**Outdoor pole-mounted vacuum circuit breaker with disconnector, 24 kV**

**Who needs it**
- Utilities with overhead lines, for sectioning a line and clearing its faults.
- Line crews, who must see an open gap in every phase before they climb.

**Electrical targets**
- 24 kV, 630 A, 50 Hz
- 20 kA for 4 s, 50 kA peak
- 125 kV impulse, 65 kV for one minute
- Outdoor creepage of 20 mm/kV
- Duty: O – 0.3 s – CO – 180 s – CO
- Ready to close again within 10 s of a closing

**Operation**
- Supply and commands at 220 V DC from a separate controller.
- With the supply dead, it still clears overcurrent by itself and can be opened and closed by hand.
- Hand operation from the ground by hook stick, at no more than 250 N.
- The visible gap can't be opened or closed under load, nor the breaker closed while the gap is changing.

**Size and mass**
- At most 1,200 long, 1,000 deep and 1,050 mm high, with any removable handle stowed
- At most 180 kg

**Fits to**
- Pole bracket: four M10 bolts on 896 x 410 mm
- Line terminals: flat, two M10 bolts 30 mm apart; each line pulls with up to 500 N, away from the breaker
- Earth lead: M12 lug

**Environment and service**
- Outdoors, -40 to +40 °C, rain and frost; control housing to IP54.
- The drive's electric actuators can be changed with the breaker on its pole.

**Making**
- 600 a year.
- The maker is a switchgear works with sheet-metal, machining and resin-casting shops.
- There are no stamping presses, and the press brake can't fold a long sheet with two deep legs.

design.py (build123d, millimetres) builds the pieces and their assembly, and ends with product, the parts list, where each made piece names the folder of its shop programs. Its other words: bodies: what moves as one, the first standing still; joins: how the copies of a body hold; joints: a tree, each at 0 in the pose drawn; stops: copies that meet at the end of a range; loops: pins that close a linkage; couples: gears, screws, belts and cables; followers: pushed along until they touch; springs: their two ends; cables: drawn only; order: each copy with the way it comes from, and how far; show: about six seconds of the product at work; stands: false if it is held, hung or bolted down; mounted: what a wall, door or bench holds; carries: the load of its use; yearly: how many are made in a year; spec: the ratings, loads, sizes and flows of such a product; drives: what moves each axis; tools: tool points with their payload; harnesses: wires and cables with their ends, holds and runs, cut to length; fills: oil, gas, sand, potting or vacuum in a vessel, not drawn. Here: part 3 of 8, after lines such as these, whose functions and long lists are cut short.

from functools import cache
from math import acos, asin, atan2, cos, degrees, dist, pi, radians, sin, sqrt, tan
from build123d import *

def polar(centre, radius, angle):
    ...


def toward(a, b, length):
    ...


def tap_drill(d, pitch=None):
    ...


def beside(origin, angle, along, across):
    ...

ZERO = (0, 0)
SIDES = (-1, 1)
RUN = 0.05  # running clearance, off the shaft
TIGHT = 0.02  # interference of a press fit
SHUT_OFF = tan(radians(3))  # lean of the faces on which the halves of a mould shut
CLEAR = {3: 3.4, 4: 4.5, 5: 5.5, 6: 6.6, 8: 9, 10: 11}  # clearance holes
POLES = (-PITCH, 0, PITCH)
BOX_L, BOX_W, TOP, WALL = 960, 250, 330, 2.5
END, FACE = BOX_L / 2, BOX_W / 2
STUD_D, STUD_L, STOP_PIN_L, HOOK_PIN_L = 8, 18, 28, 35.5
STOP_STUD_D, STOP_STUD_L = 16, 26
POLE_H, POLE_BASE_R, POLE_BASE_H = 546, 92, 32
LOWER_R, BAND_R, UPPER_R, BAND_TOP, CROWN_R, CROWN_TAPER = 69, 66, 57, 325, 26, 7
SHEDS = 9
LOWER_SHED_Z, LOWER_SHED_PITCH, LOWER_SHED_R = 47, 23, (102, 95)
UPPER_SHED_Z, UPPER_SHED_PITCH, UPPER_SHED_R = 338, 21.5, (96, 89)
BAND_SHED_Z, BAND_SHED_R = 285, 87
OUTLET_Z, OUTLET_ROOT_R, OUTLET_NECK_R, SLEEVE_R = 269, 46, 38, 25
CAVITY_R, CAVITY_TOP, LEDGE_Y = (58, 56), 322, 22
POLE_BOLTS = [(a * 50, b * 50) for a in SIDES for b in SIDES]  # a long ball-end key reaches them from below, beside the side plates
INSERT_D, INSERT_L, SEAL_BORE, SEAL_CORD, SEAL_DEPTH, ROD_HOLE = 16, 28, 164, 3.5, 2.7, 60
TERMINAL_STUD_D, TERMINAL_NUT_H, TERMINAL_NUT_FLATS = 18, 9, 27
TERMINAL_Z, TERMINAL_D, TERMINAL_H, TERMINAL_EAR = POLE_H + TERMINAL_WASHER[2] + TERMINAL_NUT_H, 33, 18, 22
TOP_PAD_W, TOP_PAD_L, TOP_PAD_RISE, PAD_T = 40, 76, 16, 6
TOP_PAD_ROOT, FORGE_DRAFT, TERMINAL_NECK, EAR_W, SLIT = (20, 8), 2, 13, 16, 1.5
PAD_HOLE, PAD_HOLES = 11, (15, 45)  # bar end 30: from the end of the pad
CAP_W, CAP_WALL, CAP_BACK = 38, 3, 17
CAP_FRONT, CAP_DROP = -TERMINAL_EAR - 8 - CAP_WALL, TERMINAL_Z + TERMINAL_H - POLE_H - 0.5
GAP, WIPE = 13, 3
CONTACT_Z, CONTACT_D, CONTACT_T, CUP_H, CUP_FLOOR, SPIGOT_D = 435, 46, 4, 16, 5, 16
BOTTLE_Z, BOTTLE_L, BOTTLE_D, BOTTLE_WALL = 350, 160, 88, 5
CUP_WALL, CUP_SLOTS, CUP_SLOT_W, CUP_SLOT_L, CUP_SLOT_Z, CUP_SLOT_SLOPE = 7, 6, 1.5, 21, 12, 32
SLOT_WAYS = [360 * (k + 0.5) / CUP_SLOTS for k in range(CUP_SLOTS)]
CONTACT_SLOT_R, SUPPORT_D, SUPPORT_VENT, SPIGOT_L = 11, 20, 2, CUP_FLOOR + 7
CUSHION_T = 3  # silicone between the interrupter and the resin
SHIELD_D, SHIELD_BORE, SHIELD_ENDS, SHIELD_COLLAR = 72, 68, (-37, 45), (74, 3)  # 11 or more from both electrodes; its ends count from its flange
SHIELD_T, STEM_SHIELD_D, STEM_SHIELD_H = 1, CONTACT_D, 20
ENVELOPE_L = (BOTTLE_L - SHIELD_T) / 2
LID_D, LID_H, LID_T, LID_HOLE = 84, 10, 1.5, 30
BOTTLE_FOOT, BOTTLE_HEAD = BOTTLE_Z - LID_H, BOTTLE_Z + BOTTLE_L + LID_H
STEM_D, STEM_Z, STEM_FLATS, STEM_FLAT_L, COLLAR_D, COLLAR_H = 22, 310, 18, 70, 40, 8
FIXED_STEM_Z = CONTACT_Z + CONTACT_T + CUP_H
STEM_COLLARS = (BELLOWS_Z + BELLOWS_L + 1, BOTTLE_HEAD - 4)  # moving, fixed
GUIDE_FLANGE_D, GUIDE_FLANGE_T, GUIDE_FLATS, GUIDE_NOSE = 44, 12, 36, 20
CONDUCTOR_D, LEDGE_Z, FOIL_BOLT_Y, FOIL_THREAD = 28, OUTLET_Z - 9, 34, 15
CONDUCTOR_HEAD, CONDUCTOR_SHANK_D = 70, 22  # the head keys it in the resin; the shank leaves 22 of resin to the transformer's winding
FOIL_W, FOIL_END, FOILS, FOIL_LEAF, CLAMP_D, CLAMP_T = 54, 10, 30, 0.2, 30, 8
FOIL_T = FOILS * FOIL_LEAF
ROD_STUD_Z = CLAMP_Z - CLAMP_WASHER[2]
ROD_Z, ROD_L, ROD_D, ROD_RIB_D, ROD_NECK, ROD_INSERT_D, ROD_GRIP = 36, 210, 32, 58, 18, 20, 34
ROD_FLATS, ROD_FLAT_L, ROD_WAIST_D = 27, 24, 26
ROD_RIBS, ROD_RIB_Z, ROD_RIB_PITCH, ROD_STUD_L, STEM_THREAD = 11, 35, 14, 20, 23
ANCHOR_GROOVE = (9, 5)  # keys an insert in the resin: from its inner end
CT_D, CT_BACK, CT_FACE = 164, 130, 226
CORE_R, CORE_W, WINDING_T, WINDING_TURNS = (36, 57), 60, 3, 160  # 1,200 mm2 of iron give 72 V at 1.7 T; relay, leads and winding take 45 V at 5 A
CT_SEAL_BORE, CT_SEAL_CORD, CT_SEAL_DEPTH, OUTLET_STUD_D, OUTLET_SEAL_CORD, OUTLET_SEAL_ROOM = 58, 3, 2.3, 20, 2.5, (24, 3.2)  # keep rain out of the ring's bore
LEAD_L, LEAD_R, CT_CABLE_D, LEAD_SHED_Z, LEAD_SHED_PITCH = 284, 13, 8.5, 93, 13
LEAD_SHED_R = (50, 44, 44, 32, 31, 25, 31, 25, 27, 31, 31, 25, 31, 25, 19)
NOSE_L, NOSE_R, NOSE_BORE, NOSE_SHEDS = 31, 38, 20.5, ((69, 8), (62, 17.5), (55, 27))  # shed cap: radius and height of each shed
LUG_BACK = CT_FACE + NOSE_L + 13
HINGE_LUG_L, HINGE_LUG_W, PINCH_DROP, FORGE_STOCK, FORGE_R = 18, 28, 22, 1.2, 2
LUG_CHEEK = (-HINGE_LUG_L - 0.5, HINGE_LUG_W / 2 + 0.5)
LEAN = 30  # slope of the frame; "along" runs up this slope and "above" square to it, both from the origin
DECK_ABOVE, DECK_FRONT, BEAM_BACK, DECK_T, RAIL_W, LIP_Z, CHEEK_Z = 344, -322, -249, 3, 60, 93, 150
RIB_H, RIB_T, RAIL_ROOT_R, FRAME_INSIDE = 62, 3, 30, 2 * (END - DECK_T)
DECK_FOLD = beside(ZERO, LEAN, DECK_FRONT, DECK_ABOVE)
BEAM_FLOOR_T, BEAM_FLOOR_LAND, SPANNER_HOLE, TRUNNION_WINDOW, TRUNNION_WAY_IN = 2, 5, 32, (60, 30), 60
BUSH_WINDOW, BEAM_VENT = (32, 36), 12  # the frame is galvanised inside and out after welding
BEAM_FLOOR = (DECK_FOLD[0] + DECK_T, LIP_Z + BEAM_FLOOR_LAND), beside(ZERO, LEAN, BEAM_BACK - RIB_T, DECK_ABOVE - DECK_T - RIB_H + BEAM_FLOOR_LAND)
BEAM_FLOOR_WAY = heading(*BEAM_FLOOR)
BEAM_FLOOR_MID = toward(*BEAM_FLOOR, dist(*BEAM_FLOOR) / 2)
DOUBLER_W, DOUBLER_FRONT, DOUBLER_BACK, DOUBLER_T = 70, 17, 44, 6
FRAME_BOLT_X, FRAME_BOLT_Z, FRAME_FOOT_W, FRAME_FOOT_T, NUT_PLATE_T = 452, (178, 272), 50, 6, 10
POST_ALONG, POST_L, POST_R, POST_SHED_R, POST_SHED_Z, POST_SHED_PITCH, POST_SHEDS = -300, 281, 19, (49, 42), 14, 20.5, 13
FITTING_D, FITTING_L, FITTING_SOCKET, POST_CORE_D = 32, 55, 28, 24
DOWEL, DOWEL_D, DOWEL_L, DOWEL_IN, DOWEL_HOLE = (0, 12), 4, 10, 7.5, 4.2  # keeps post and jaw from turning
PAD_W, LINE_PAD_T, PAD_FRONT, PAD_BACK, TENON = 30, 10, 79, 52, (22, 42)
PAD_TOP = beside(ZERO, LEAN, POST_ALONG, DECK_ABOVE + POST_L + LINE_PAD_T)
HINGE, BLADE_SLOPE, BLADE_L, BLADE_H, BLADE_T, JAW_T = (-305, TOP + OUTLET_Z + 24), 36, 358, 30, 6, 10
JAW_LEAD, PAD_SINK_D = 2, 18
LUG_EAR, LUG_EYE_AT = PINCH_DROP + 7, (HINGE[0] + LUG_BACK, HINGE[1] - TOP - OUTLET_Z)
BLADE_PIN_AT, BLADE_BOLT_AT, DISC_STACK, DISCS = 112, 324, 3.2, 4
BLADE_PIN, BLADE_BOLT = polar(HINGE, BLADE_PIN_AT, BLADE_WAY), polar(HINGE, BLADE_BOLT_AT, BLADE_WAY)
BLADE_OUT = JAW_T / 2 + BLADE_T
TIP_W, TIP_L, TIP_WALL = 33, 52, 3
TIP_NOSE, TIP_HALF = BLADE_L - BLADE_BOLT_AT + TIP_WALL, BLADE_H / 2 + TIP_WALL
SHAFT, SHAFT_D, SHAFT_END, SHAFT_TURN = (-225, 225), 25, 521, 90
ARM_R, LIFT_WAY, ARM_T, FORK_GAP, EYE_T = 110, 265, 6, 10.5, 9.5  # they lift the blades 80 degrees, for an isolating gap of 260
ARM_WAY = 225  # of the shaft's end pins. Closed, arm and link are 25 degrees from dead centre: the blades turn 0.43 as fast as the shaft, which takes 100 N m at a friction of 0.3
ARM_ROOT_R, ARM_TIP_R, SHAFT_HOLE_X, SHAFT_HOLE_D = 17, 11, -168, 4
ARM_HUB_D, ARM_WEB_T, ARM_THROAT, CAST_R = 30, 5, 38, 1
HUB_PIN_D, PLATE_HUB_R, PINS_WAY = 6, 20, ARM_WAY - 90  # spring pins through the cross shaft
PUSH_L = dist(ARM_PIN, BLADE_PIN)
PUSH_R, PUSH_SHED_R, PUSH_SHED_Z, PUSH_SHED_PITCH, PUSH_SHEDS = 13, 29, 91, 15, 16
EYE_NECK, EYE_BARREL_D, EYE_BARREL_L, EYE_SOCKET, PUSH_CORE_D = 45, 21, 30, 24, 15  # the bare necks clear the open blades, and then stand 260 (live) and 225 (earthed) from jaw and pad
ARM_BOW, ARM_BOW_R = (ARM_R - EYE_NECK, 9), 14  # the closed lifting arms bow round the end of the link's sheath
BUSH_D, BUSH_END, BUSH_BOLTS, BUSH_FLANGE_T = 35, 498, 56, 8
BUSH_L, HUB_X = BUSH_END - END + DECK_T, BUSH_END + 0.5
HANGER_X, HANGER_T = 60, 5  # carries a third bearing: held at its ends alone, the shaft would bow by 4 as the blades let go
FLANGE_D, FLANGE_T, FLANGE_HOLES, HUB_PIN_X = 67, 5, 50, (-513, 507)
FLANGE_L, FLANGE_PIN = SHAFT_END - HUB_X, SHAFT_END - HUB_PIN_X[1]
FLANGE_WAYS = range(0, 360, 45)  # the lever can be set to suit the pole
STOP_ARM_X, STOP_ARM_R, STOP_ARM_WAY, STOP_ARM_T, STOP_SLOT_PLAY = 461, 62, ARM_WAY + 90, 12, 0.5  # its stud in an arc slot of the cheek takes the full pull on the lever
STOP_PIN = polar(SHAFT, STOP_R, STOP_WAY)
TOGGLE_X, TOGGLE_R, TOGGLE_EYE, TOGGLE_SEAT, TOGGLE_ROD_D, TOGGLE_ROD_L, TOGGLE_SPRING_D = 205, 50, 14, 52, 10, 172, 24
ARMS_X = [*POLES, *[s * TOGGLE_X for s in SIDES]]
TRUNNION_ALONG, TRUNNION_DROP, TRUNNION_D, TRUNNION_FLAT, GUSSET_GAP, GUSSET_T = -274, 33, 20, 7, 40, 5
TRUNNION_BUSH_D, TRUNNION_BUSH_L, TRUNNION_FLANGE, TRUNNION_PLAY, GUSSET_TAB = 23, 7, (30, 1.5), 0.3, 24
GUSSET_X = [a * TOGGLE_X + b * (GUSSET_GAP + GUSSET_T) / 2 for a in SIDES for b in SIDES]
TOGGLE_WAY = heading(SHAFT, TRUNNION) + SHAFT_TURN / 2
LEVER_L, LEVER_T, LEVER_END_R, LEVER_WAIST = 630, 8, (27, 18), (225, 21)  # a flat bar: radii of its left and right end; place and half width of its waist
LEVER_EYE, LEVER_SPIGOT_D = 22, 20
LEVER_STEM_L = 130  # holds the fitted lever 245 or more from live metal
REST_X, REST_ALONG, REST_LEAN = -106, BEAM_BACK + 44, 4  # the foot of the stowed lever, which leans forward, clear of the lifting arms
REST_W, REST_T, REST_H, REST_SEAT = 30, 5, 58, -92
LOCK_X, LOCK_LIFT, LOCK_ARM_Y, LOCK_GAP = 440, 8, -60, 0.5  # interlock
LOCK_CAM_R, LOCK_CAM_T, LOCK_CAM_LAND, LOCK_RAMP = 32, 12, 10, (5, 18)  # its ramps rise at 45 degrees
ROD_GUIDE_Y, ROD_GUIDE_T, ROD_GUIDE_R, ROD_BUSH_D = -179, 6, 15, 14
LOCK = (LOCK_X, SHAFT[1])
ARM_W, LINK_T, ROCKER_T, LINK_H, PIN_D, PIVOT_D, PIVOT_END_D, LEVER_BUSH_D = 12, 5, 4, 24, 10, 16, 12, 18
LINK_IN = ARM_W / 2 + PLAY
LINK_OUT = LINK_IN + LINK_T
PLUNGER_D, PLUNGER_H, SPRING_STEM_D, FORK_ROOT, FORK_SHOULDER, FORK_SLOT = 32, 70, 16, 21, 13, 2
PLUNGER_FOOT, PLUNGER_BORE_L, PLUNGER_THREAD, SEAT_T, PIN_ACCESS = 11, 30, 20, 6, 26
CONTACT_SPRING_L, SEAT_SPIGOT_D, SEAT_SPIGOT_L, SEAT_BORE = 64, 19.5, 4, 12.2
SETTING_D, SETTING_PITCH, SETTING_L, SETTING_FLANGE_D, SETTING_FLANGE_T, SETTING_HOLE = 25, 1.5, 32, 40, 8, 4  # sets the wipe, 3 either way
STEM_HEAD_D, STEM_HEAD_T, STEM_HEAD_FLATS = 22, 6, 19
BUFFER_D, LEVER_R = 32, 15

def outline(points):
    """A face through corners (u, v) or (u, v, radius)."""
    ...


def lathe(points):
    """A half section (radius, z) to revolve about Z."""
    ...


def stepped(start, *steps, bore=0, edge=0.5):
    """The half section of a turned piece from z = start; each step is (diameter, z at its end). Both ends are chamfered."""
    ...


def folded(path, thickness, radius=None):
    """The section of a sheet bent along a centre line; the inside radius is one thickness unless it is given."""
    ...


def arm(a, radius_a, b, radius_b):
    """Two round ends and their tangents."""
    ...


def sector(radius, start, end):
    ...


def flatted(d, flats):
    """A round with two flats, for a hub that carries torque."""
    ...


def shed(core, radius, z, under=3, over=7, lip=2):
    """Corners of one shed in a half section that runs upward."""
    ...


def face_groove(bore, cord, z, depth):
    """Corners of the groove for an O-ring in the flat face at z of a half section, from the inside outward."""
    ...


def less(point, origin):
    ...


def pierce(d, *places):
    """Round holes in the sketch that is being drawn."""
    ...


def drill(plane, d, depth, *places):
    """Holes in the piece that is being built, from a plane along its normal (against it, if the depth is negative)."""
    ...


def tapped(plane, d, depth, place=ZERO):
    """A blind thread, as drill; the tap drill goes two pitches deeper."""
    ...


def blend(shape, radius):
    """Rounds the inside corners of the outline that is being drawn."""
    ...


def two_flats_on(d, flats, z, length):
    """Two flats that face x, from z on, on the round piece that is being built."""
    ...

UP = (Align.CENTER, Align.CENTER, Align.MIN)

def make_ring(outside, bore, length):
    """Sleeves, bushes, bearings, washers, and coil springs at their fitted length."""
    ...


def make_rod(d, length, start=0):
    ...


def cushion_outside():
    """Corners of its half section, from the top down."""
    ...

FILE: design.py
def make_interrupter_cushion():
    """Takes up the resin's shrinkage, which would crack the ceramic in frost."""
    lid, ceramic = LID_D / 2, BOTTLE_D / 2
    inside = [(lid, BOTTLE_FOOT, 2 * LID_T), (lid, BOTTLE_Z), (ceramic, BOTTLE_Z), (ceramic, BOTTLE_Z + BOTTLE_L), (lid, BOTTLE_Z + BOTTLE_L), (lid, BOTTLE_HEAD, 2 * LID_T)]
    with BuildPart() as cushion:
        revolve(lathe([*cushion_outside(), (GUIDE_FLANGE_D / 2, BOTTLE_FOOT), *inside, (COLLAR_D / 2, BOTTLE_HEAD)]))
    return cushion.part


def make_pole_body():
    lower = [p for k in range(SHEDS) for p in shed(LOWER_R, LOWER_SHED_R[k % 2], LOWER_SHED_Z + k * LOWER_SHED_PITCH)]
    upper = [p for k in range(SHEDS) for p in shed(UPPER_R, UPPER_SHED_R[k % 2], UPPER_SHED_Z + k * UPPER_SHED_PITCH, over=10 if k == SHEDS - 1 else 7)]
    base = [(CAVITY_R[0], 0), *face_groove(SEAL_BORE, SEAL_CORD, 0, SEAL_DEPTH), (POLE_BASE_R, 0), (POLE_BASE_R, POLE_BASE_H, 6), (LOWER_R, POLE_BASE_H + 6, 2)]
    band = [(BAND_R, lower[-1][1], 2), *shed(BAND_R, BAND_SHED_R, BAND_SHED_Z, over=5), (BAND_R, BAND_TOP, 4), (UPPER_R, BAND_TOP + 5, 2)]
    crown = [(UPPER_R - CROWN_TAPER, POLE_H, CROWN_R), (LID_HOLE / 2, POLE_H)]
    bottle = [(LID_HOLE / 2, BOTTLE_HEAD + COLLAR_H), (COLLAR_D / 2, BOTTLE_HEAD + COLLAR_H), *cushion_outside(), (17, BOTTLE_FOOT - CUSHION_T)]
    with BuildPart() as pole:
        revolve(lathe([*base, *lower[:-1], *band, *upper, *crown, *bottle, (19, LEDGE_Z), (CAVITY_R[1], LEDGE_Z)]))
        # side outlet, with the shoulder and sleeve that carry the current transformer
        outlet = Plane.XZ.shift_origin((0, 0, OUTLET_Z))
        with BuildPart():
            revolve(outlet * lathe([(0, 30), (OUTLET_ROOT_R, 30), (OUTLET_NECK_R, CT_BACK, 3), (SLEEVE_R, CT_BACK), (SLEEVE_R, CT_FACE - 1, 2), (0, CT_FACE - 1)]), Axis(outlet.origin, outlet.z_dir))
            Cylinder(CAVITY_R[0] + 2, POLE_H, align=UP, mode=Mode.SUBTRACT)
        # room for the foil link, beside the ledge that holds the conductor
        with BuildSketch(Plane.XY.offset(LEDGE_Z)):
            Circle(CAVITY_R[1])
            split(bisect_by=Plane.XZ.offset(LEDGE_Y), keep=Keep.BOTTOM)
        extrude(amount=CAVITY_TOP - LEDGE_Z, mode=Mode.SUBTRACT)
        with Locations((0, 0, BOTTLE_FOOT)):
            add(stem_guide_outside(), mode=Mode.SUBTRACT)
        with Locations(outlet):
            add(make_side_conductor(), mode=Mode.SUBTRACT)
        drill(Plane.XY.offset(LEDGE_Z), 9, FOIL_THREAD + 6, (0, -FOIL_BOLT_Y))
        with Locations(*POLE_BOLTS):
            add(anchor(INSERT_D, INSERT_L), mode=Mode.SUBTRACT)
    return pole.part


def anchor(d, length):
    """What a knurled insert takes up in the resin; its inner end is toward +z."""
    low, high = (length - g for g in ANCHOR_GROOVE)
    with BuildPart() as plug:
        revolve(lathe([ZERO, (d / 2, 0), (d / 2, low), (d / 2 - 1.5, low), (d / 2 - 1.5, high), (d / 2, high), (d / 2, length, 2), (0, length)]))
    return plug.part


def anchor_insert(d, length, thread):
    with BuildPart() as insert:
        add(anchor(d, length))
        tapped(Plane.XY, thread, 2 * thread - 1)
    return insert.part


def make_pole_insert():
    return anchor_insert(INSERT_D, INSERT_L, 10)


def make_side_conductor():
    """Along z from the pole's axis; the flat for the foil link faces -y."""
    flat = LEDGE_Z - OUTLET_Z
    with BuildPart() as conductor:
        revolve(stepped(LEDGE_Y, (CONDUCTOR_D, CONDUCTOR_HEAD), (CONDUCTOR_SHANK_D, CT_FACE - 1), (OUTLET_STUD_D, LUG_BACK + HINGE_LUG_L - 1), edge=1))
        with Locations((0, flat, 0)):
            Box(CONDUCTOR_D, CONDUCTOR_D, CAVITY_R[0] + 1, align=(Align.CENTER, Align.MAX, Align.MIN), mode=Mode.SUBTRACT)
        tapped(Plane.XZ.offset(-flat), 8, -FOIL_THREAD, (0, FOIL_BOLT_Y))
    return conductor.part


def make_envelope():
    """One of the two ceramics of an interrupter."""
    return make_ring(BOTTLE_D, BOTTLE_D - 2 * BOTTLE_WALL, ENVELOPE_L)


def make_shield_flange():
    """Brazed between the two ceramics; carries the arc shield."""
    return make_ring(BOTTLE_D, SHIELD_D + 0.1, SHIELD_T)


def spun_cup(d, height, thickness, hole):
    with BuildPart() as cup:
        revolve(Plane.XZ * folded([(hole / 2, thickness / 2), ((d - thickness) / 2, thickness / 2), ((d - thickness) / 2, height)], thickness))
    return cup.part


def make_seal_cup():
    return spun_cup(LID_D, LID_H, LID_T, LID_HOLE)


def make_stem_shield():
    return spun_cup(STEM_SHIELD_D, STEM_SHIELD_H, SHIELD_T, STEM_D + 0.1)


def make_arc_shield():
    """Both rims are rounded; the collar sits on the flange at z = 0."""
    (low, high), (collar, collar_h), inner, outer = SHIELD_ENDS, SHIELD_COLLAR, SHIELD_BORE / 2, SHIELD_D / 2
    rim = 0.45 * (outer - inner)
    with BuildPart() as shield:
        revolve(lathe([(inner, low, rim), (outer, low, rim), (outer, 0), (collar / 2, 0), (collar / 2, collar_h), (outer, collar_h + 2), (outer, high, rim), (inner, high, rim)]))
    return shield.part

def make_fixed_stem():
    """z = 0 is the shoulder on the contact cup; the M18 x 1.5 stud stands out of the pole."""
    at = lambda height: height - FIXED_STEM_Z
    with BuildPart() as stem:
        revolve(stepped(-SPIGOT_L, (SPIGOT_D - 0.1, 0), (STEM_D, at(STEM_COLLARS[1])), (LID_HOLE - 0.1, at(BOTTLE_HEAD)), (COLLAR_D, at(BOTTLE_HEAD + COLLAR_H)), (LID_HOLE, at(POLE_H)),
                        (TERMINAL_STUD_D - 2, at(POLE_H + 3)), (TERMINAL_STUD_D, at(TERMINAL_Z + TERMINAL_H)), edge=1))
    return stem.part


def make_moving_stem():
    collar, shoulder = STEM_COLLARS[0] - STEM_Z, CONTACT_Z - CONTACT_T - CUP_H - STEM_Z
    with BuildPart() as stem:
        revolve(stepped(0, (STEM_D, collar), (LID_HOLE, shoulder), (SPIGOT_D - 0.1, shoulder + SPIGOT_L)))
        two_flats_on(STEM_D, STEM_FLATS, 0, STEM_FLAT_L)  # they keep the bellows from twisting
        tapped(Plane.XY, 12, STEM_THREAD)
    return stem.part


def make_contact_cup():
    with BuildPart() as cup:
        revolve(stepped(0, (CONTACT_D, CUP_H), bore=SPIGOT_D))
        drill(Plane.XY.offset(CUP_FLOOR), CONTACT_D - 2 * CUP_WALL, CUP_H)
        for way in SLOT_WAYS:  # slanted slots turn the current round the axis
            with Locations(Rot(0, 0, way) * Pos((CONTACT_D - CUP_WALL) / 2, 0, CUP_SLOT_Z) * Rot(CUP_SLOT_SLOPE, 0, 0)):
                Box(2 * CUP_WALL, CUP_SLOT_L, CUP_SLOT_W, mode=Mode.SUBTRACT)
    return cup.part


def make_contact_support():
    """Carries the closing blow past the cup's slotted wall; being stainless, it takes next to no current."""
    with BuildPart() as support:
        add(make_ring(SUPPORT_D, SPIGOT_D, CUP_H - CUP_FLOOR))
        drill(Plane.YZ, SUPPORT_VENT, SUPPORT_D, (0, SPIGOT_L - CUP_FLOOR + SUPPORT_VENT / 2))
    return support.part


def contact_slots():
    """They carry on the cup's slots, so that eddy currents don't weaken the axial field."""
    aside = (CUP_H - CUP_SLOT_Z) / tan(radians(CUP_SLOT_SLOPE))
    with BuildSketch() as slots:
        for way in SLOT_WAYS:
            add(arm(beside(ZERO, way, CONTACT_SLOT_R, aside), CUP_SLOT_W / 2, beside(ZERO, way, CONTACT_D / 2, aside), CUP_SLOT_W / 2))
    return slots.sketch


def make_contact():
    with BuildPart() as contact:
        revolve(lathe([ZERO, (CONTACT_D / 2, 0), (CONTACT_D / 2, CONTACT_T, 2), (0, CONTACT_T)]))
        extrude(contact_slots(), CONTACT_T, mode=Mode.SUBTRACT)
    return contact.part


def stem_guide_outside():
    with BuildPart() as guide:
        revolve(stepped(-GUIDE_FLANGE_T, (GUIDE_FLANGE_D, 0), (LID_HOLE - 0.2, 4), (LID_HOLE - 1.5, GUIDE_NOSE)))
        two_flats_on(GUIDE_FLANGE_D, GUIDE_FLATS, -GUIDE_FLANGE_T, GUIDE_FLANGE_T - CUSHION_T)
    return guide.part


def make_stem_guide():
    """Keyed to the stem inside and to the resin outside, it takes the 30 N m with which the pull rod is tightened."""
    with BuildPart() as guide:
        add(stem_guide_outside())
        with BuildSketch() as bore:
            add(flatted(STEM_D + 0.4, STEM_FLATS + 0.2), rotation=90)
            fillet(bore.vertices(), 3.1)
        extrude(amount=GUIDE_NOSE, both=True, mode=Mode.SUBTRACT)
    return guide.part


def make_foil_link():
    """A loop of loose copper foils with press-welded ends, drawn solid like any stack; z = 0 is the face on the conductor's flat."""
    rise = STEM_Z - LEDGE_Z
    low, high, reach = -FOIL_T / 2, rise - FOIL_T / 2, (CLAMP_D + rise) / 2
    loop = [(-FOIL_BOLT_Y - FOIL_END, low), (reach, low), (reach, high), (-CLAMP_D / 2 - 3, high)]
    with BuildPart() as link:
        extrude(Plane.YZ * folded(loop, FOIL_T, (rise - FOIL_T) / 2), FOIL_W / 2, both=True)
        drill(Plane.XY, ROD_NECK + 3, -FOIL_T)
        drill(Plane.XY, CLEAR[8], -FOIL_T, (0, -FOIL_BOLT_Y))
        drill(Plane.XY.offset(rise), 12.5, -FOIL_T)
    return link.part


def make_stem_clamp():
    with BuildPart() as clamp:
        revolve(stepped(0, (CLAMP_D, CLAMP_T), bore=12.2))
    return clamp.part


def make_pull_rod():
    """Its ribs give 500 of creepage."""
    ribs = [p for k in range(ROD_RIBS) for p in shed(ROD_WAIST_D / 2, ROD_RIB_D / 2, ROD_RIB_Z + k * ROD_RIB_PITCH, under=2.5, over=2.5)]
    for end in (0, -1):
        ribs[end] = (ROD_D / 2, *ribs[end][1:])
    with BuildPart() as rod:
        revolve(lathe([ZERO, (ROD_D / 2, 0, 2), *ribs, (ROD_D / 2, ROD_L, 4), (0, ROD_L)]))
        two_flats_on(ROD_D, ROD_FLATS, 0, ROD_FLAT_L)  # for the torque wrench
        add([anchor(ROD_INSERT_D, ROD_GRIP), Pos(0, 0, ROD_L) * Rot(180, 0, 0) * anchor(ROD_NECK, ROD_GRIP)], mode=Mode.SUBTRACT)
    return rod.part


def make_rod_stud():
    resin = ROD_Z + ROD_L - ROD_STUD_Z
    with BuildPart() as stud:
        revolve(stepped(resin - 1, (ROD_NECK, 0), (12, STEM_Z - ROD_STUD_Z + ROD_STUD_L), edge=1))
        add(Pos(0, 0, resin) * Rot(180, 0, 0) * anchor(ROD_NECK, ROD_GRIP))
    return stud.part


def make_rod_insert():
    return anchor_insert(ROD_INSERT_D, ROD_GRIP, 12)


def make_spring_stem():
    """Screwed home in the pull rod; z = 0 is the top of the contact spring. The setting sleeve runs on past its head by the wipe, and picks it up on opening."""
    head = -CONTACT_SPRING_L - SETTING_L - WIPE
    with BuildPart() as stem:
        revolve(stepped(head - STEM_HEAD_T, (STEM_HEAD_D, head), (SPRING_STEM_D - RUN, -SEAT_SPIGOT_L), (12, SEAT_T + ROD_STUD_L), edge=1))
        two_flats_on(STEM_HEAD_D, STEM_HEAD_FLATS, head - STEM_HEAD_T, STEM_HEAD_T)
    return stem.part


def make_spring_seat():
    with BuildPart() as seat:
        revolve(stepped(-SEAT_SPIGOT_L, (SEAT_SPIGOT_D, 0), (PLUNGER_D, SEAT_T), bore=SEAT_BORE))
    return seat.part


def make_setting_sleeve():
    """z = 0 is the seat of the contact spring. It is turned in the plunger on the finished breaker: one hole is 0.25 of wipe, and the spring's preload stays."""
    with BuildPart() as sleeve:
        revolve(stepped(-SETTING_L, (SETTING_D, -SETTING_FLANGE_T - 2), (SETTING_D - 2.4, -SETTING_FLANGE_T), (SETTING_FLANGE_D, 0), (SEAT_SPIGOT_D, SEAT_SPIGOT_L), bore=SPRING_STEM_D))
        for way in range(0, 180, 60):
            cross_holes(SETTING_HOLE, way, -SETTING_FLANGE_T / 2)
    return sleeve.part


def make_plunger():
    """z = 0 is the bell crank's pin."""
    with BuildPart() as plunger:
        revolve(stepped(-PLUNGER_FOOT, (PLUNGER_D - 0.1, PLUNGER_H)))
        drill(Plane.XY.offset(PLUNGER_H), SETTING_D, -PLUNGER_THREAD)
        core, floor = tap_drill(SETTING_D, SETTING_PITCH) / 2, PLUNGER_H - PLUNGER_BORE_L
        revolve(lathe([(0, floor - 0.36 * core), (core, floor), (core, PLUNGER_H), (0, PLUNGER_H)]), mode=Mode.SUBTRACT)
        Box(PLUNGER_D, 2 * LINK_IN, 2 * FORK_ROOT, mode=Mode.SUBTRACT)
        with Locations(*[(0, s * (LINK_OUT + 5), 0) for s in SIDES]):
            Box(PLUNGER_D, 10, 2 * FORK_SHOULDER, mode=Mode.SUBTRACT)
        with BuildSketch(Plane.XZ):
            SlotCenterToCenter(FORK_SLOT, PIN_D)
        extrude(amount=PLUNGER_D, both=True, mode=Mode.SUBTRACT)
    return plunger.part


def pinch(plane, half, place):
    """The holes of an M6 bolt across a slit: clear on the side against the plane's normal, tapped on the other."""
    drill(plane, CLEAR[6], -half, place)
    drill(plane, 6, half, place)


def terminal_underside(reach):
    """The line (y, z) on which the forging dies part."""
    heel = beside(TOP_PAD_ROOT, TOP_PAD_RISE, 4, -PAD_T / 2)
    return [(-reach, 0), (13, 0, 4), (*heel, 6), polar(heel, reach + TOP_PAD_L, TOP_PAD_RISE)]


def terminal_forging():
    half, ear, side = TERMINAL_D / 2, -TERMINAL_EAR - 8, EAR_W / 2 + 1.8
    tip = beside(TOP_PAD_ROOT, TOP_PAD_RISE, TOP_PAD_L, -PAD_T / 2)
    shoulder, lean = beside(TOP_PAD_ROOT, TOP_PAD_RISE, -2, PAD_T / 2), tip[1] * tan(radians(FORGE_DRAFT))
    right = [(side, ear, 3), (side, -TERMINAL_NECK - 1.8, 3), (half, -TERMINAL_NECK - 1.8, 4), (half, 17, 10), (TOP_PAD_W / 2, 30, 10), (TOP_PAD_W / 2 + lean, tip[0] + lean, 3)]
    with BuildPart() as forging:
        extrude(outline(right + [(-x, *rest) for x, *rest in reversed(right)]), 2 * TERMINAL_H, taper=FORGE_DRAFT)
        back = [polar(shoulder, 40 + TOP_PAD_L, TOP_PAD_RISE), (*shoulder, 3), (half - 1, TERMINAL_H, 3), (-40, TERMINAL_H)]
        extrude(Plane.YZ * outline(terminal_underside(40) + back), TOP_PAD_W, both=True, mode=Mode.INTERSECT)
    return forging.part


def make_top_terminal():
    tip = polar(TOP_PAD_ROOT, TOP_PAD_L, TOP_PAD_RISE)
    with BuildPart() as terminal:
        add(terminal_forging())
        for s in SIDES:  # milled seats for the pinch bolt
            extrude(outline([(s * EAR_W / 2, -40), (s * EAR_W / 2, -TERMINAL_NECK), (s * 20, -TERMINAL_NECK), (s * 20, -40)]), TERMINAL_H, mode=Mode.SUBTRACT)
        drill(Plane.XY, TERMINAL_STUD_D, TERMINAL_H)
        Box(SLIT, 40, TERMINAL_H, align=(Align.CENTER, Align.MAX, Align.MIN), mode=Mode.SUBTRACT)
        pinch(Plane.YZ, EAR_W / 2, (-TERMINAL_EAR, TERMINAL_H / 2))
        drill(Plane(Pos(0, *tip) * Rot(TOP_PAD_RISE, 0, 0)).offset(-PAD_T), PAD_HOLE, 2 * PAD_T, *[(0, -h) for h in PAD_HOLES])
    return terminal.part


def terminal_cap_outside():
    side = [(CAP_FRONT, -CAP_DROP), (CAP_BACK, -CAP_DROP), (CAP_BACK - SHUT_OFF * (CAP_DROP + CAP_WALL), CAP_WALL), (CAP_FRONT, CAP_WALL)]
    with BuildPart() as cap:
        extrude(Plane.YZ * outline(side), CAP_W / 2, both=True)
        fillet([e for e in cap.edges() if e.center().Z > 1 - CAP_DROP and e.center().Y < 0], 4)
    return cap.part


def make_terminal_cap():
    """A soft hood, open below and behind, that grips the sides of the terminal; z = 0 is the terminal's top."""
    with BuildPart() as cap:
        add(terminal_cap_outside())
        with Locations((0, CAP_FRONT + CAP_WALL)):
            Box(CAP_W - 2 * CAP_WALL, CAP_BACK - CAP_FRONT, CAP_DROP, align=(Align.CENTER, Align.MIN, Align.MAX), mode=Mode.SUBTRACT)
    return cap.part


# Current transformer
def core_section(grow):
    half, corner = CORE_W / 2 + grow, (grow,) if grow else ()
    return lathe([(r, z, *corner) for r, z in ((CORE_R[0] - grow, -half), (CORE_R[1] + grow, -half), (CORE_R[1] + grow, half), (CORE_R[0] - grow, half))])


def make_transformer_core():
    with BuildPart() as core:
        revolve(core_section(0))
    return core.part


def make_transformer_winding():
    """For 800/5 A; its two ends come out toward -y."""
    with BuildPart() as winding:
        revolve(core_section(WINDING_T))
        revolve(core_section(0), mode=Mode.SUBTRACT)
        drill(Plane.XZ.offset(CORE_R[0]), 4, CORE_R[1])
    return winding.part


def make_transformer_body():
    """The ring lies about z; its shedded lead runs toward -y."""
    half, bore = (CT_FACE - CT_BACK) / 2, SLEEVE_R + 0.25
    sheds = [p for k, r in reversed(list(enumerate(LEAD_SHED_R))) for p in shed(max(LEAD_R, r - 22), r, -LEAD_SHED_Z - k * LEAD_SHED_PITCH, under=2, over=4.5)]
    back, front = (face_groove(CT_SEAL_BORE, CT_SEAL_CORD, s * half, -s * CT_SEAL_DEPTH) for s in SIDES)
    with BuildPart() as body:
        revolve(lathe([(bore, -half), *back, (CT_D / 2, -half, 6), (CT_D / 2, half, 4), *reversed(front), (bore, half)]))
        revolve(outline([(0, -LEAD_L), (LEAD_R, -LEAD_L, 2), *sheds, (sheds[-1][0], -70), (0, -70)]), Axis.Y)
        revolve(core_section(WINDING_T), mode=Mode.SUBTRACT)
        drill(Plane.XZ.offset(CORE_R[1]), CT_CABLE_D, LEAD_L)
    return body.part


def make_shed_cap():
    sheds = [p for r, z in NOSE_SHEDS for p in shed(NOSE_R, r, z, under=2.5, over=2.5, lip=2)]
    with BuildPart() as cap:
        revolve(lathe([(NOSE_BORE / 2, 0), (NOSE_R, 0), *sheds[:-1], (20, NOSE_L), (NOSE_BORE / 2, NOSE_L)]))
        drill(Plane.XY, *OUTLET_SEAL_ROOM)
    return cap.part


# Disconnector
def hinge_lug_forging():
    half, back, front, far = HINGE_LUG_W / 2, -HINGE_LUG_L, FORGE_STOCK + 1, 60
    with BuildPart() as forging:
        with BuildSketch() as shape:
            add(outline([(front, -LUG_EAR, 3), (front, half), (back, half), (back, -LUG_EAR, 3)]))
            add(arm(LUG_EYE_AT, 13.5, ((front + back) / 2, half), (front - back) / 2))
            blend(shape, FORGE_R)
        extrude(amount=half, taper=FORGE_DRAFT)
        eye = outline([(back + 0.6, -far), (back + 0.6, half, 3), (far, half), (far, far), (-far, far), (-far, -far)])
        ear = outline([(-far, -far), (far, -far), (far, -half), (-far, -half)])
        for face, height in ((eye, JAW_T / 2 + FORGE_STOCK), (ear, EAR_W / 2)):
            step = extrude(Pos(0, 0, height) * face, half, taper=-FORGE_DRAFT, mode=Mode.PRIVATE)
            add(step.fillet(FORGE_R, step.edges().group_by(Axis.Z)[0]), mode=Mode.SUBTRACT)
        mirror(about=Plane.XY)
    return forging.part


def make_hinge_lug():
    """Seen along the hinge; the origin is on the conductor's axis, at the nut."""
    x, y = LUG_CHEEK
    with BuildPart() as lug:
        add(hinge_lug_forging())
        split(bisect_by=Plane.ZY)  # milled seat of the nut
        for z in (JAW_T / 2, -JAW_T):  # milled contact faces
            extrude(Pos(0, 0, z) * outline([(x, 0), (x, y), (1, y), (1, 50), (-60, 50), (-60, 0)]), JAW_T / 2, mode=Mode.SUBTRACT)
        drill(Plane.ZY, OUTLET_STUD_D, HINGE_LUG_L + 3)
        drill(Plane.ZY, tap_drill(OUTLET_STUD_D, 1.5), 3 * HINGE_LUG_L)
        Box(HINGE_LUG_L, LUG_EAR, SLIT, align=(Align.MAX, Align.MAX, Align.CENTER), mode=Mode.SUBTRACT)
        pinch(Plane.XY, EAR_W / 2, (-HINGE_LUG_L / 2, -PINCH_DROP))
        drill(Plane.XY.offset(-JAW_T), 8.1, 2 * JAW_T, LUG_EYE_AT)
    return lug.part


def make_blade():
    half = BLADE_H / 2
    with BuildPart() as blade:
        extrude(outline([(-half, -half, half), (BLADE_L, -half, 3), (BLADE_L, half, 3), (-half, half, half)]), BLADE_T / 2, both=True)
        drill(Plane.XY.offset(-BLADE_T), 8.1, 2 * BLADE_T, ZERO, (BLADE_BOLT_AT, 0))
        drill(Plane.XY.offset(-BLADE_T), PIN_D, 2 * BLADE_T, (BLADE_PIN_AT, 0))
    return blade.part


def make_blade_spacer():
    return make_ring(12, 8.2, JAW_T - 0.3)


def tip_cover_outside():
    end, lean = TIP_NOSE - TIP_L, SHUT_OFF * TIP_HALF
    with BuildPart() as cover:
        extrude(outline([(end, -TIP_HALF), (TIP_NOSE, -TIP_HALF), (TIP_NOSE, TIP_HALF), (end - 2 * lean, TIP_HALF)]), TIP_W, both=True)
        flank = [(s * TIP_HALF, TIP_W / 2 + s * lean) for s in SIDES]
        extrude(Plane.YZ * outline(flank + [(y, -z) for y, z in reversed(flank)]), TIP_L, both=True, mode=Mode.INTERSECT)
        fillet([e for e in cover.edges() if e.center().Y < TIP_HALF - 1 and e.center().X > end + 1], 2.5)
    return cover.part


def make_tip_cover():
    """The origin is the blade's bolt; the tip lies toward +x and the open side toward +y. Its keyholes snap over the disc springs."""
    with BuildPart() as cover:
        add(tip_cover_outside())
        with Locations((TIP_NOSE - TIP_L / 2 - TIP_WALL, TIP_WALL)):
            Box(TIP_L, 2 * TIP_HALF, 2 * BLADE_OUT, mode=Mode.SUBTRACT)
        with BuildSketch():
            Circle(8.1)
            add(outline([(-7.4, 0), (7.4, 0), (7.4, 6), (9, TIP_HALF), (-9, TIP_HALF), (-7.4, 6)]))
        extrude(amount=TIP_W, both=True, mode=Mode.SUBTRACT)
    return cover.part


def make_line_pad():
    """The origin is on the post's axis; the line is bolted on toward -y."""
    with BuildPart() as pad:
        with BuildSketch():
            with Locations((0, (PAD_BACK - PAD_FRONT) / 2)):
                RectangleRounded(PAD_W, PAD_FRONT + PAD_BACK, 2)
            pierce(CLEAR[8])
            pierce(DOWEL_HOLE, DOWEL)
            pierce(PAD_HOLE, *[(0, h - PAD_FRONT) for h in PAD_HOLES])  # bar end 30
            with Locations((0, sum(TENON) / 2)):
                Rectangle(JAW_T + 0.2, TENON[1] - TENON[0] + 0.2, mode=Mode.SUBTRACT)
        extrude(amount=LINE_PAD_T)
        revolve(lathe([(0, LINE_PAD_T - PAD_SINK_D / 2), (PAD_SINK_D / 2, LINE_PAD_T), (0, LINE_PAD_T)]), mode=Mode.SUBTRACT)
    return pad.part


def make_jaw():
    """Seen along the hinge; the origin is on the post's axis, on top of the pad."""
    u, v = beside(ZERO, -LEAN, *less(BLADE_BOLT, PAD_TOP))
    with BuildPart() as jaw:
        extrude(outline([(TENON[0], -LINE_PAD_T), (TENON[1], -LINE_PAD_T), (TENON[1], 0), (u + 22, 0), (u + 22, v + 12), (9.5, v + 12), (9.5, 0), (TENON[0], 0)]), JAW_T / 2, both=True)
        chamfer(jaw.edges().filter_by(Axis.X).group_by(Axis.Y)[-1], JAW_LEAD)  # leads the blades in
        extrude(arm((u, v), 7, (u, v + 20), 9), JAW_T, both=True, mode=Mode.SUBTRACT)
    return jaw.part


def post_fitting(thread):
    with BuildPart() as fitting:
        Cylinder(FITTING_D / 2, FITTING_L, align=UP)
        tapped(Plane.XY, thread, 19.5)
        revolve(Pos(*DOWEL) * lathe([ZERO, (DOWEL_D / 2, 0), (DOWEL_D / 2, DOWEL_IN), (0, DOWEL_IN + 0.3 * DOWEL_D)]), Axis(DOWEL, (0, 0, 1)), mode=Mode.SUBTRACT)
        drill(Plane.XY.offset(FITTING_L), POST_CORE_D, -FITTING_SOCKET)
    return fitting.part


def make_post_foot():
    return post_fitting(10)


def make_post_head():
    return post_fitting(8)


def make_post_core():
    return make_rod(POST_CORE_D, POST_L - 2 * (FITTING_L - FITTING_SOCKET))


def sheath(start, end, radius, sheds, fitting_d, fitting_l, core_d):
    """Silicone over a core and its two end fittings."""
    inside = [(fitting_d / 2, end), (fitting_d / 2, end - fitting_l), (core_d / 2, end - fitting_l), (core_d / 2, start + fitting_l), (fitting_d / 2, start + fitting_l), (fitting_d / 2, start)]
    with BuildPart() as rubber:
        revolve(lathe([(radius, start), *sheds, (radius, end), *inside]))
    return rubber.part


def make_post_sheath():
    sheds = [p for k in range(POST_SHEDS) for p in shed(POST_R, POST_SHED_R[k % 2], POST_SHED_Z + k * POST_SHED_PITCH, under=2, over=6, lip=2.5)]
    return sheath(0, POST_L, POST_R, sheds, FITTING_D, FITTING_L, POST_CORE_D)


def make_push_sheath():
    """z = 0 is the pin in the shaft's arms."""
    sheds = [p for k in reversed(range(PUSH_SHEDS)) for p in shed(PUSH_R, PUSH_SHED_R, PUSH_L - PUSH_SHED_Z - k * PUSH_SHED_PITCH, under=2, over=5)]
    return sheath(EYE_NECK, PUSH_L - EYE_NECK, PUSH_R, sheds, EYE_BARREL_D, EYE_BARREL_L, PUSH_CORE_D)


def make_push_core():
    return make_rod(PUSH_CORE_D, PUSH_L - 2 * (EYE_NECK + EYE_BARREL_L - EYE_SOCKET))


def flatten_eye(length):
    """Two flats and the pin's hole at z = 0, on the round piece that is being built."""
    with Locations(*[(s * (EYE_T / 2 + 10), 0, 0) for s in SIDES]):
        Box(20, 40, 2 * length, mode=Mode.SUBTRACT)
    drill(Plane.YZ.offset(-EYE_T), PIN_D, 2 * EYE_T)


def make_push_eye():
    end = EYE_NECK + EYE_BARREL_L
    with BuildPart() as eye:
        revolve(lathe([(0, -11), (EYE_BARREL_D / 2, -11, 6), (EYE_BARREL_D / 2, end), (0, end)]))
        drill(Plane.XY.offset(end), PUSH_CORE_D, -EYE_SOCKET)
        flatten_eye(EYE_NECK)
    return eye.part


def make_frame_deck():
    """One sheet: beam and side rails, with the lip and both cheeks folded down. y runs up the slope, and z = 0 is the top."""
    local = lambda y, z: less(beside(ZERO, -LEAN, y, z), (0, DECK_ABOVE))
    front, side, mid, relief = DECK_FOLD[0], END - DECK_T / 2, -DECK_T / 2, 2 * DECK_T + 1
    lip = [local(front + DECK_T / 2, LIP_Z), (DECK_FRONT - mid * tan(radians(45 - LEAN / 2)), mid), (DECK_FRONT + 20, mid)]
    with BuildPart() as deck:
        extrude(Plane.XZ * folded([(-side, -200), (-side, mid), (side, mid), (side, -200)], DECK_T), 400, both=True)
        cheek = [(front, LIP_Z), (front + 90, LIP_Z), (-FACE - 1, CHEEK_Z), (-FACE - 1, TOP - 16), (-FACE - 20, TOP + 17), (front, TOP)]
        extrude(Plane.YZ * outline([local(*p) for p in cheek]), END, both=True, mode=Mode.INTERSECT)
        with Locations((0, DECK_FRONT, 0)):
            Box(BOX_L, 10, 2 * relief, mode=Mode.SUBTRACT)  # bend reliefs at the front corners
        extrude(Plane.YZ * folded(lip, DECK_T), END - relief, both=True)
        extrude(Plane.YZ * folded([lip[0], toward(lip[1], lip[0], 4)], DECK_T), END - DECK_T - 0.3, both=True)
        rail = END - RAIL_W
        extrude(outline([(-rail, BEAM_BACK, RAIL_ROOT_R), (rail, BEAM_BACK, RAIL_ROOT_R), (rail, 100), (-rail, 100)]), -DECK_T, mode=Mode.SUBTRACT)
        drill(Plane.XY, CLEAR[10], -DECK_T, *[(x, POST_ALONG) for x in POLES])
        drill(Plane.XY, CLEAR[DOWEL_D], -DECK_T, *[(x, POST_ALONG + DOWEL[1]) for x in POLES])
        shaft = local(*SHAFT)
        drill(Plane.YZ.offset(-END), BUSH_D + 1, BOX_L, shaft)
        drill(Plane.YZ.offset(-END), CLEAR[6], BOX_L, *[polar(shaft, s * BUSH_BOLTS / 2, 0) for s in SIDES])
        drill(Plane.YZ.offset(-END), STUD_D + 0.1, DECK_T, local(*STOP_PIN))
        swing = SHAFT_TURN / 2 - degrees(STOP_SLOT_PLAY / STOP_ARM_R)
        with BuildSketch(Plane.YZ.offset(END)):
            SlotArc(Edge.make_three_point_arc(*[polar(shaft, STOP_ARM_R, STOP_ARM_WAY - LEAN - SHAFT_TURN / 2 + k * swing) for k in (-1, 0, 1)]), STOP_STUD_D + 2 * STOP_SLOT_PLAY)
        extrude(amount=-DECK_T, mode=Mode.SUBTRACT)
    return deck.part


def make_frame_rib():
    with BuildPart() as rib:
        with BuildSketch():
            RectangleRounded(FRAME_INSIDE, RIB_H, DECK_T + 1, align=(Align.CENTER, Align.MAX))
            with Locations(*[(s * TOGGLE_X, DECK_T - TRUNNION_DROP) for s in SIDES]):
                SlotOverall(40, TOGGLE_SPRING_D + 6, rotation=90, mode=Mode.SUBTRACT)
            with Locations(*[(x, DECK_T - TRUNNION_DROP) for x in GUSSET_X]):
                Rectangle(GUSSET_T + 0.2, GUSSET_TAB + 0.1, mode=Mode.SUBTRACT)
            pierce(BEAM_VENT, *[(s * (FRAME_INSIDE / 2 - BEAM_VENT), -BEAM_VENT) for s in SIDES])
        extrude(amount=RIB_T)
    return rib.part


def make_beam_floor():
    """Closes the beam between lip and rib, so that the pull of the lines cannot twist it. The holes let post bolts, trunnions and their bushes in, and zinc and water out."""
    under = lambda along: (along - beside(ZERO, -LEAN, *BEAM_FLOOR_MID)[0]) / cos(radians(LEAN - BEAM_FLOOR_WAY))
    with BuildPart() as floor:
        with BuildSketch():
            RectangleRounded(FRAME_INSIDE, round(dist(*BEAM_FLOOR) - 0.3 * BEAM_FLOOR_T, 1), 2)
            pierce(SPANNER_HOLE, *[(x, under(POST_ALONG)) for x in POLES])
            with Locations(*[(s * (TOGGLE_X + TRUNNION_WAY_IN), under(TRUNNION_ALONG)) for s in SIDES]):
                RectangleRounded(*TRUNNION_WINDOW, 5, mode=Mode.SUBTRACT)
            with Locations(*[(s * TOGGLE_X, under(TRUNNION_ALONG)) for s in SIDES]):
                RectangleRounded(*BUSH_WINDOW, 5, mode=Mode.SUBTRACT)
            with GridLocations(FRAME_INSIDE - 2 * BEAM_VENT, round(dist(*BEAM_FLOOR)) - 2 * BEAM_VENT, 2, 2):
                pierce(BEAM_VENT)
        extrude(amount=BEAM_FLOOR_T / 2, both=True)
    return floor.part


def make_post_doubler():
    """Welded under the deck; the origin is on the post's axis."""
    with BuildPart() as doubler:
        with BuildSketch():
            with Locations((0, (DOUBLER_BACK - DOUBLER_FRONT) / 2)):
                RectangleRounded(DOUBLER_W, DOUBLER_FRONT + DOUBLER_BACK, 5)
            pierce(CLEAR[10])
        extrude(amount=DOUBLER_T)
    return doubler.part


def make_frame_gusset():
    """Reamed before welding. Its tab stands in a slot of the rib, and a short bar through each pair holds the bores in line while they are welded to it."""
    back, top, tab = BEAM_BACK - RIB_T - TRUNNION_ALONG, TRUNNION_DROP - DECK_T, GUSSET_TAB / 2
    with BuildPart() as gusset:
        with BuildSketch():
            add(outline([(back, top), (-30, top), (-18, -14.5, 12), (back, -22), (back, -tab), (back + RIB_T, -tab), (back + RIB_T, tab), (back, tab)]))
            pierce(TRUNNION_BUSH_D)
        extrude(amount=GUSSET_T / 2, both=True)
    return gusset.part


def make_trunnion_bush():
    flange, thick = TRUNNION_FLANGE
    with BuildPart() as bush:
        revolve(stepped(-thick, (flange, 0), (TRUNNION_BUSH_D + 3 * TIGHT, TRUNNION_BUSH_L - thick), bore=TRUNNION_D, edge=0.4))
    return bush.part


def make_frame_foot():
    """z = 0 is the middle of its thickness; the notch on -x lets the interlock's boss through."""
    with BuildPart() as foot:
        with BuildSketch():
            RectangleRounded(FRAME_FOOT_W, FRAME_BOLT_Z[1] - FRAME_BOLT_Z[0] + 36, 2)
            pierce(CLEAR[10], *[(0, z - SHAFT[1]) for z in FRAME_BOLT_Z])
            add(arm((LOCK_X - FRAME_BOLT_X, 0), 17, (-FRAME_FOOT_W, 0), 17), mode=Mode.SUBTRACT)
        extrude(amount=FRAME_FOOT_T / 2, both=True)
    return foot.part


def make_rod_guide():
    """Welded to cheek and rail, it takes the cam's side thrust on the interlock rod. The origin is on the rod's axis."""
    cheek, rail = END - DECK_T - LOCK_X, (DECK_ABOVE - DECK_T + ROD_GUIDE_Y * sin(radians(LEAN))) / cos(radians(LEAN)) - LOCK[1]
    with BuildPart() as guide:
        with BuildSketch():
            add(outline([(-ROD_GUIDE_R, -ROD_GUIDE_R, ROD_GUIDE_R), (cheek, -ROD_GUIDE_R), (cheek, rail, 2 * DECK_T), (-ROD_GUIDE_R, rail)]))
            pierce(ROD_BUSH_D)
        extrude(amount=ROD_GUIDE_T)
    return guide.part

def make_lever_rest():
    """Welded behind the rib; the lever's flange is bolted on at the origin for transport."""
    wall, shelf = BEAM_BACK + REST_T / 2 - REST_ALONG, -REST_T / 2
    heel = (wall + shelf * sin(radians(REST_LEAN))) / cos(radians(REST_LEAN)), shelf
    with BuildPart() as rest:
        extrude(Plane.YZ * folded([polar(heel, REST_H, 90 - REST_LEAN), heel, (FLANGE_D / 2 + 4, shelf)], REST_T), REST_W / 2, both=True)
        drill(Plane.XY, CLEAR[8], -REST_T, *[(0, s * FLANGE_HOLES / 2) for s in SIDES])
    return rest.part


def make_operating_lever():
    """The flat cross bar of a T. On the pole two M8 bolts join its flange to the shaft's; the hook stick pulls the wide end to open and the narrow one to close."""
    eyes = [(s * (LEVER_L / 2 - radius), 0) for s, radius in zip(SIDES, LEVER_END_R)]
    with BuildPart() as lever:
        with BuildSketch():
            for eye, radius in zip(eyes, LEVER_END_R):
                add(arm(eye, radius, (LEVER_WAIST[0], 0), LEVER_WAIST[1]))
            pierce(LEVER_EYE, *eyes)
            pierce(LEVER_SPIGOT_D)
        extrude(amount=LEVER_T)
    return lever.part


def make_lever_stem():
    """z = 0 is the face of its flange; the bar lies on its shoulder and is welded all round."""
    with BuildPart() as stem:
        revolve(stepped(0, (SHAFT_D - 0.1, LEVER_STEM_L), (LEVER_SPIGOT_D - 0.3, LEVER_STEM_L + LEVER_T)))
        cross_holes(HUB_PIN_D, 0, FLANGE_PIN)
    return stem.part


def cross_holes(d, way, *heights):
    """Holes for spring pins across the z axis of the shaft or hub that is being built."""
    drill(Plane.YZ.rotated((0, 0, way)).offset(-BUSH_D), d, 2 * BUSH_D, *[(0, z) for z in heights])


def make_cross_shaft():
    with BuildPart() as shaft:
        revolve(stepped(-SHAFT_END, (SHAFT_D - 0.1, SHAFT_END), edge=0.4))
        cross_holes(HUB_PIN_D, 0, *HUB_PIN_X, STOP_ARM_X)
        cross_holes(HUB_PIN_D, PINS_WAY - ARM_WAY, *ARMS_X, LOCK_X)
        cross_holes(SHAFT_HOLE_D, PINS_WAY - ARM_WAY, SHAFT_HOLE_X)
    return shaft.part


def cheek_rounds(reach, *bows):
    """Middle and radius of each round in a cheek's outline, from the hub to the tip."""
    return [(ZERO, ARM_ROOT_R), *[(bow, ARM_BOW_R) for bow in bows], ((reach, 0), ARM_TIP_R)]


def arm_cheeks(reach, thickness, *bows):
    rounds = cheek_rounds(reach, *bows)
    with BuildPart() as cheeks:
        with BuildSketch(Plane.XY.offset(FORK_GAP / 2), Plane.XY.offset(-FORK_GAP / 2 - thickness)):
            for inner, outer in zip(rounds, rounds[1:]):
                add(arm(*inner, *outer))
        extrude(amount=thickness)
    return cheeks.part


def forked_arm(reach, throat, way, *bows):
    """Two cheeks, a web and a hub in one casting. It lies toward +x, which points this way on the cross shaft."""
    with BuildPart() as fork:
        with BuildSketch() as waist:
            Circle(ARM_HUB_D / 2)
            add(arm(ZERO, ARM_WEB_T / 2, (reach - throat, 0), ARM_WEB_T / 2))
            blend(waist, 3 * CAST_R)
        extrude(amount=FORK_GAP / 2, both=True)
        add(arm_cheeks(reach, ARM_T, *bows))
        inner_faces = fork.faces().filter_by(Plane.XY).sort_by(Axis.Z)[1:3]
        fillet([edge for face in inner_faces for edge in face.inner_wires().edges()], CAST_R)
        Hole(SHAFT_D / 2)
        with Locations((reach, 0)):
            Hole(PIN_D / 2)
        cross_holes(HUB_PIN_D, PINS_WAY - way, 0)
    return fork.part


def make_lifting_arm():
    return forked_arm(ARM_R, ARM_THROAT, LIFT_WAY, ARM_BOW)


def make_toggle_arm():
    return forked_arm(TOGGLE_R, TOGGLE_R / 2, TOGGLE_WAY)


def make_interlock_cam():
    """The lobe holds the rod in while the blades travel; +x faces the rod when they are closed."""
    start, end = LOCK_RAMP
    ramp = [(LOCK_CAM_R + LOCK_LIFT * part, start + (end - start) * part) for part in (0, 0.5, 1)]
    with BuildPart() as cam:
        with BuildSketch() as shape:
            with BuildLine():
                rise = ThreePointArc(*[polar(ZERO, r, a) for r, a in ramp])
                fall = ThreePointArc(*[polar(ZERO, r, SHAFT_TURN - a) for r, a in ramp])
                CenterArc(ZERO, LOCK_CAM_R + LOCK_LIFT, end, SHAFT_TURN - 2 * end)
                Polyline(rise @ 0, ZERO, fall @ 0)
            make_face()
            add(sector(LOCK_CAM_R, -LOCK_CAM_LAND, SHAFT_TURN + LOCK_CAM_LAND))
            Circle(PLATE_HUB_R)
            blend(shape, 5)
            pierce(SHAFT_D)
        extrude(amount=LOCK_CAM_T / 2, both=True)
        cross_holes(HUB_PIN_D, PINS_WAY, 0)
    return cam.part


def make_stop_arm():
    with BuildPart() as lever:
        with BuildSketch():
            add(arm(ZERO, PLATE_HUB_R, (STOP_ARM_R, 0), LEVER_R))
            pierce(SHAFT_D)
            pierce(STOP_STUD_D + 0.1, (STOP_ARM_R, 0))
        extrude(amount=STOP_ARM_T / 2, both=True)
        cross_holes(HUB_PIN_D, 90, 0)
    return lever.part


def make_shaft_bearing():
    """z = 0 is the inner face of the cheek."""
    with BuildPart() as bearing:
        with BuildSketch():
            for s in SIDES:
                add(arm(ZERO, 22, (s * BUSH_BOLTS / 2, 0), 8))
            pierce(6, *[(s * BUSH_BOLTS / 2, 0) for s in SIDES])
        extrude(amount=-BUSH_FLANGE_T)
        revolve(lathe([(0, -1), (BUSH_D / 2 + 1, -1), (BUSH_D / 2 + 1, 0), (BUSH_D / 2, 0, 0.5), (BUSH_D / 2, BUSH_L), (0, BUSH_L)]))
        Hole(SHAFT_D / 2)
    return bearing.part


def make_shaft_hanger():
    """Welded behind the rib; the origin is on the cross shaft's axis, and x runs up the slope. The bearing's hole leaves room to line it up with the other two."""
    along, above = beside(ZERO, -LEAN, *SHAFT)
    root, top, end, half = BEAM_BACK - along, DECK_ABOVE - DECK_T - above, BUSH_BOLTS / 2 + 10, 26
    with BuildPart() as hanger:
        with BuildSketch():
            add(outline([(root, top - RIB_H + 2), (end, -half, 15), (end, half, 15), (root, top - 2)]))
            pierce(BUSH_D + 1)
            pierce(CLEAR[6], *[(s * BUSH_BOLTS / 2, 0) for s in SIDES])
        extrude(amount=HANGER_T)
    return hanger.part


def make_lever_flange():
    with BuildPart() as flange:
        revolve(stepped(0, (BUSH_D, FLANGE_L - FLANGE_T), (FLANGE_D, FLANGE_L), bore=SHAFT_D))
        drill(Plane.XY.offset(FLANGE_L), CLEAR[8], -FLANGE_T, *[polar(ZERO, FLANGE_HOLES / 2, way) for way in FLANGE_WAYS])
        cross_holes(HUB_PIN_D, 0, FLANGE_L - FLANGE_PIN)
    return flange.part
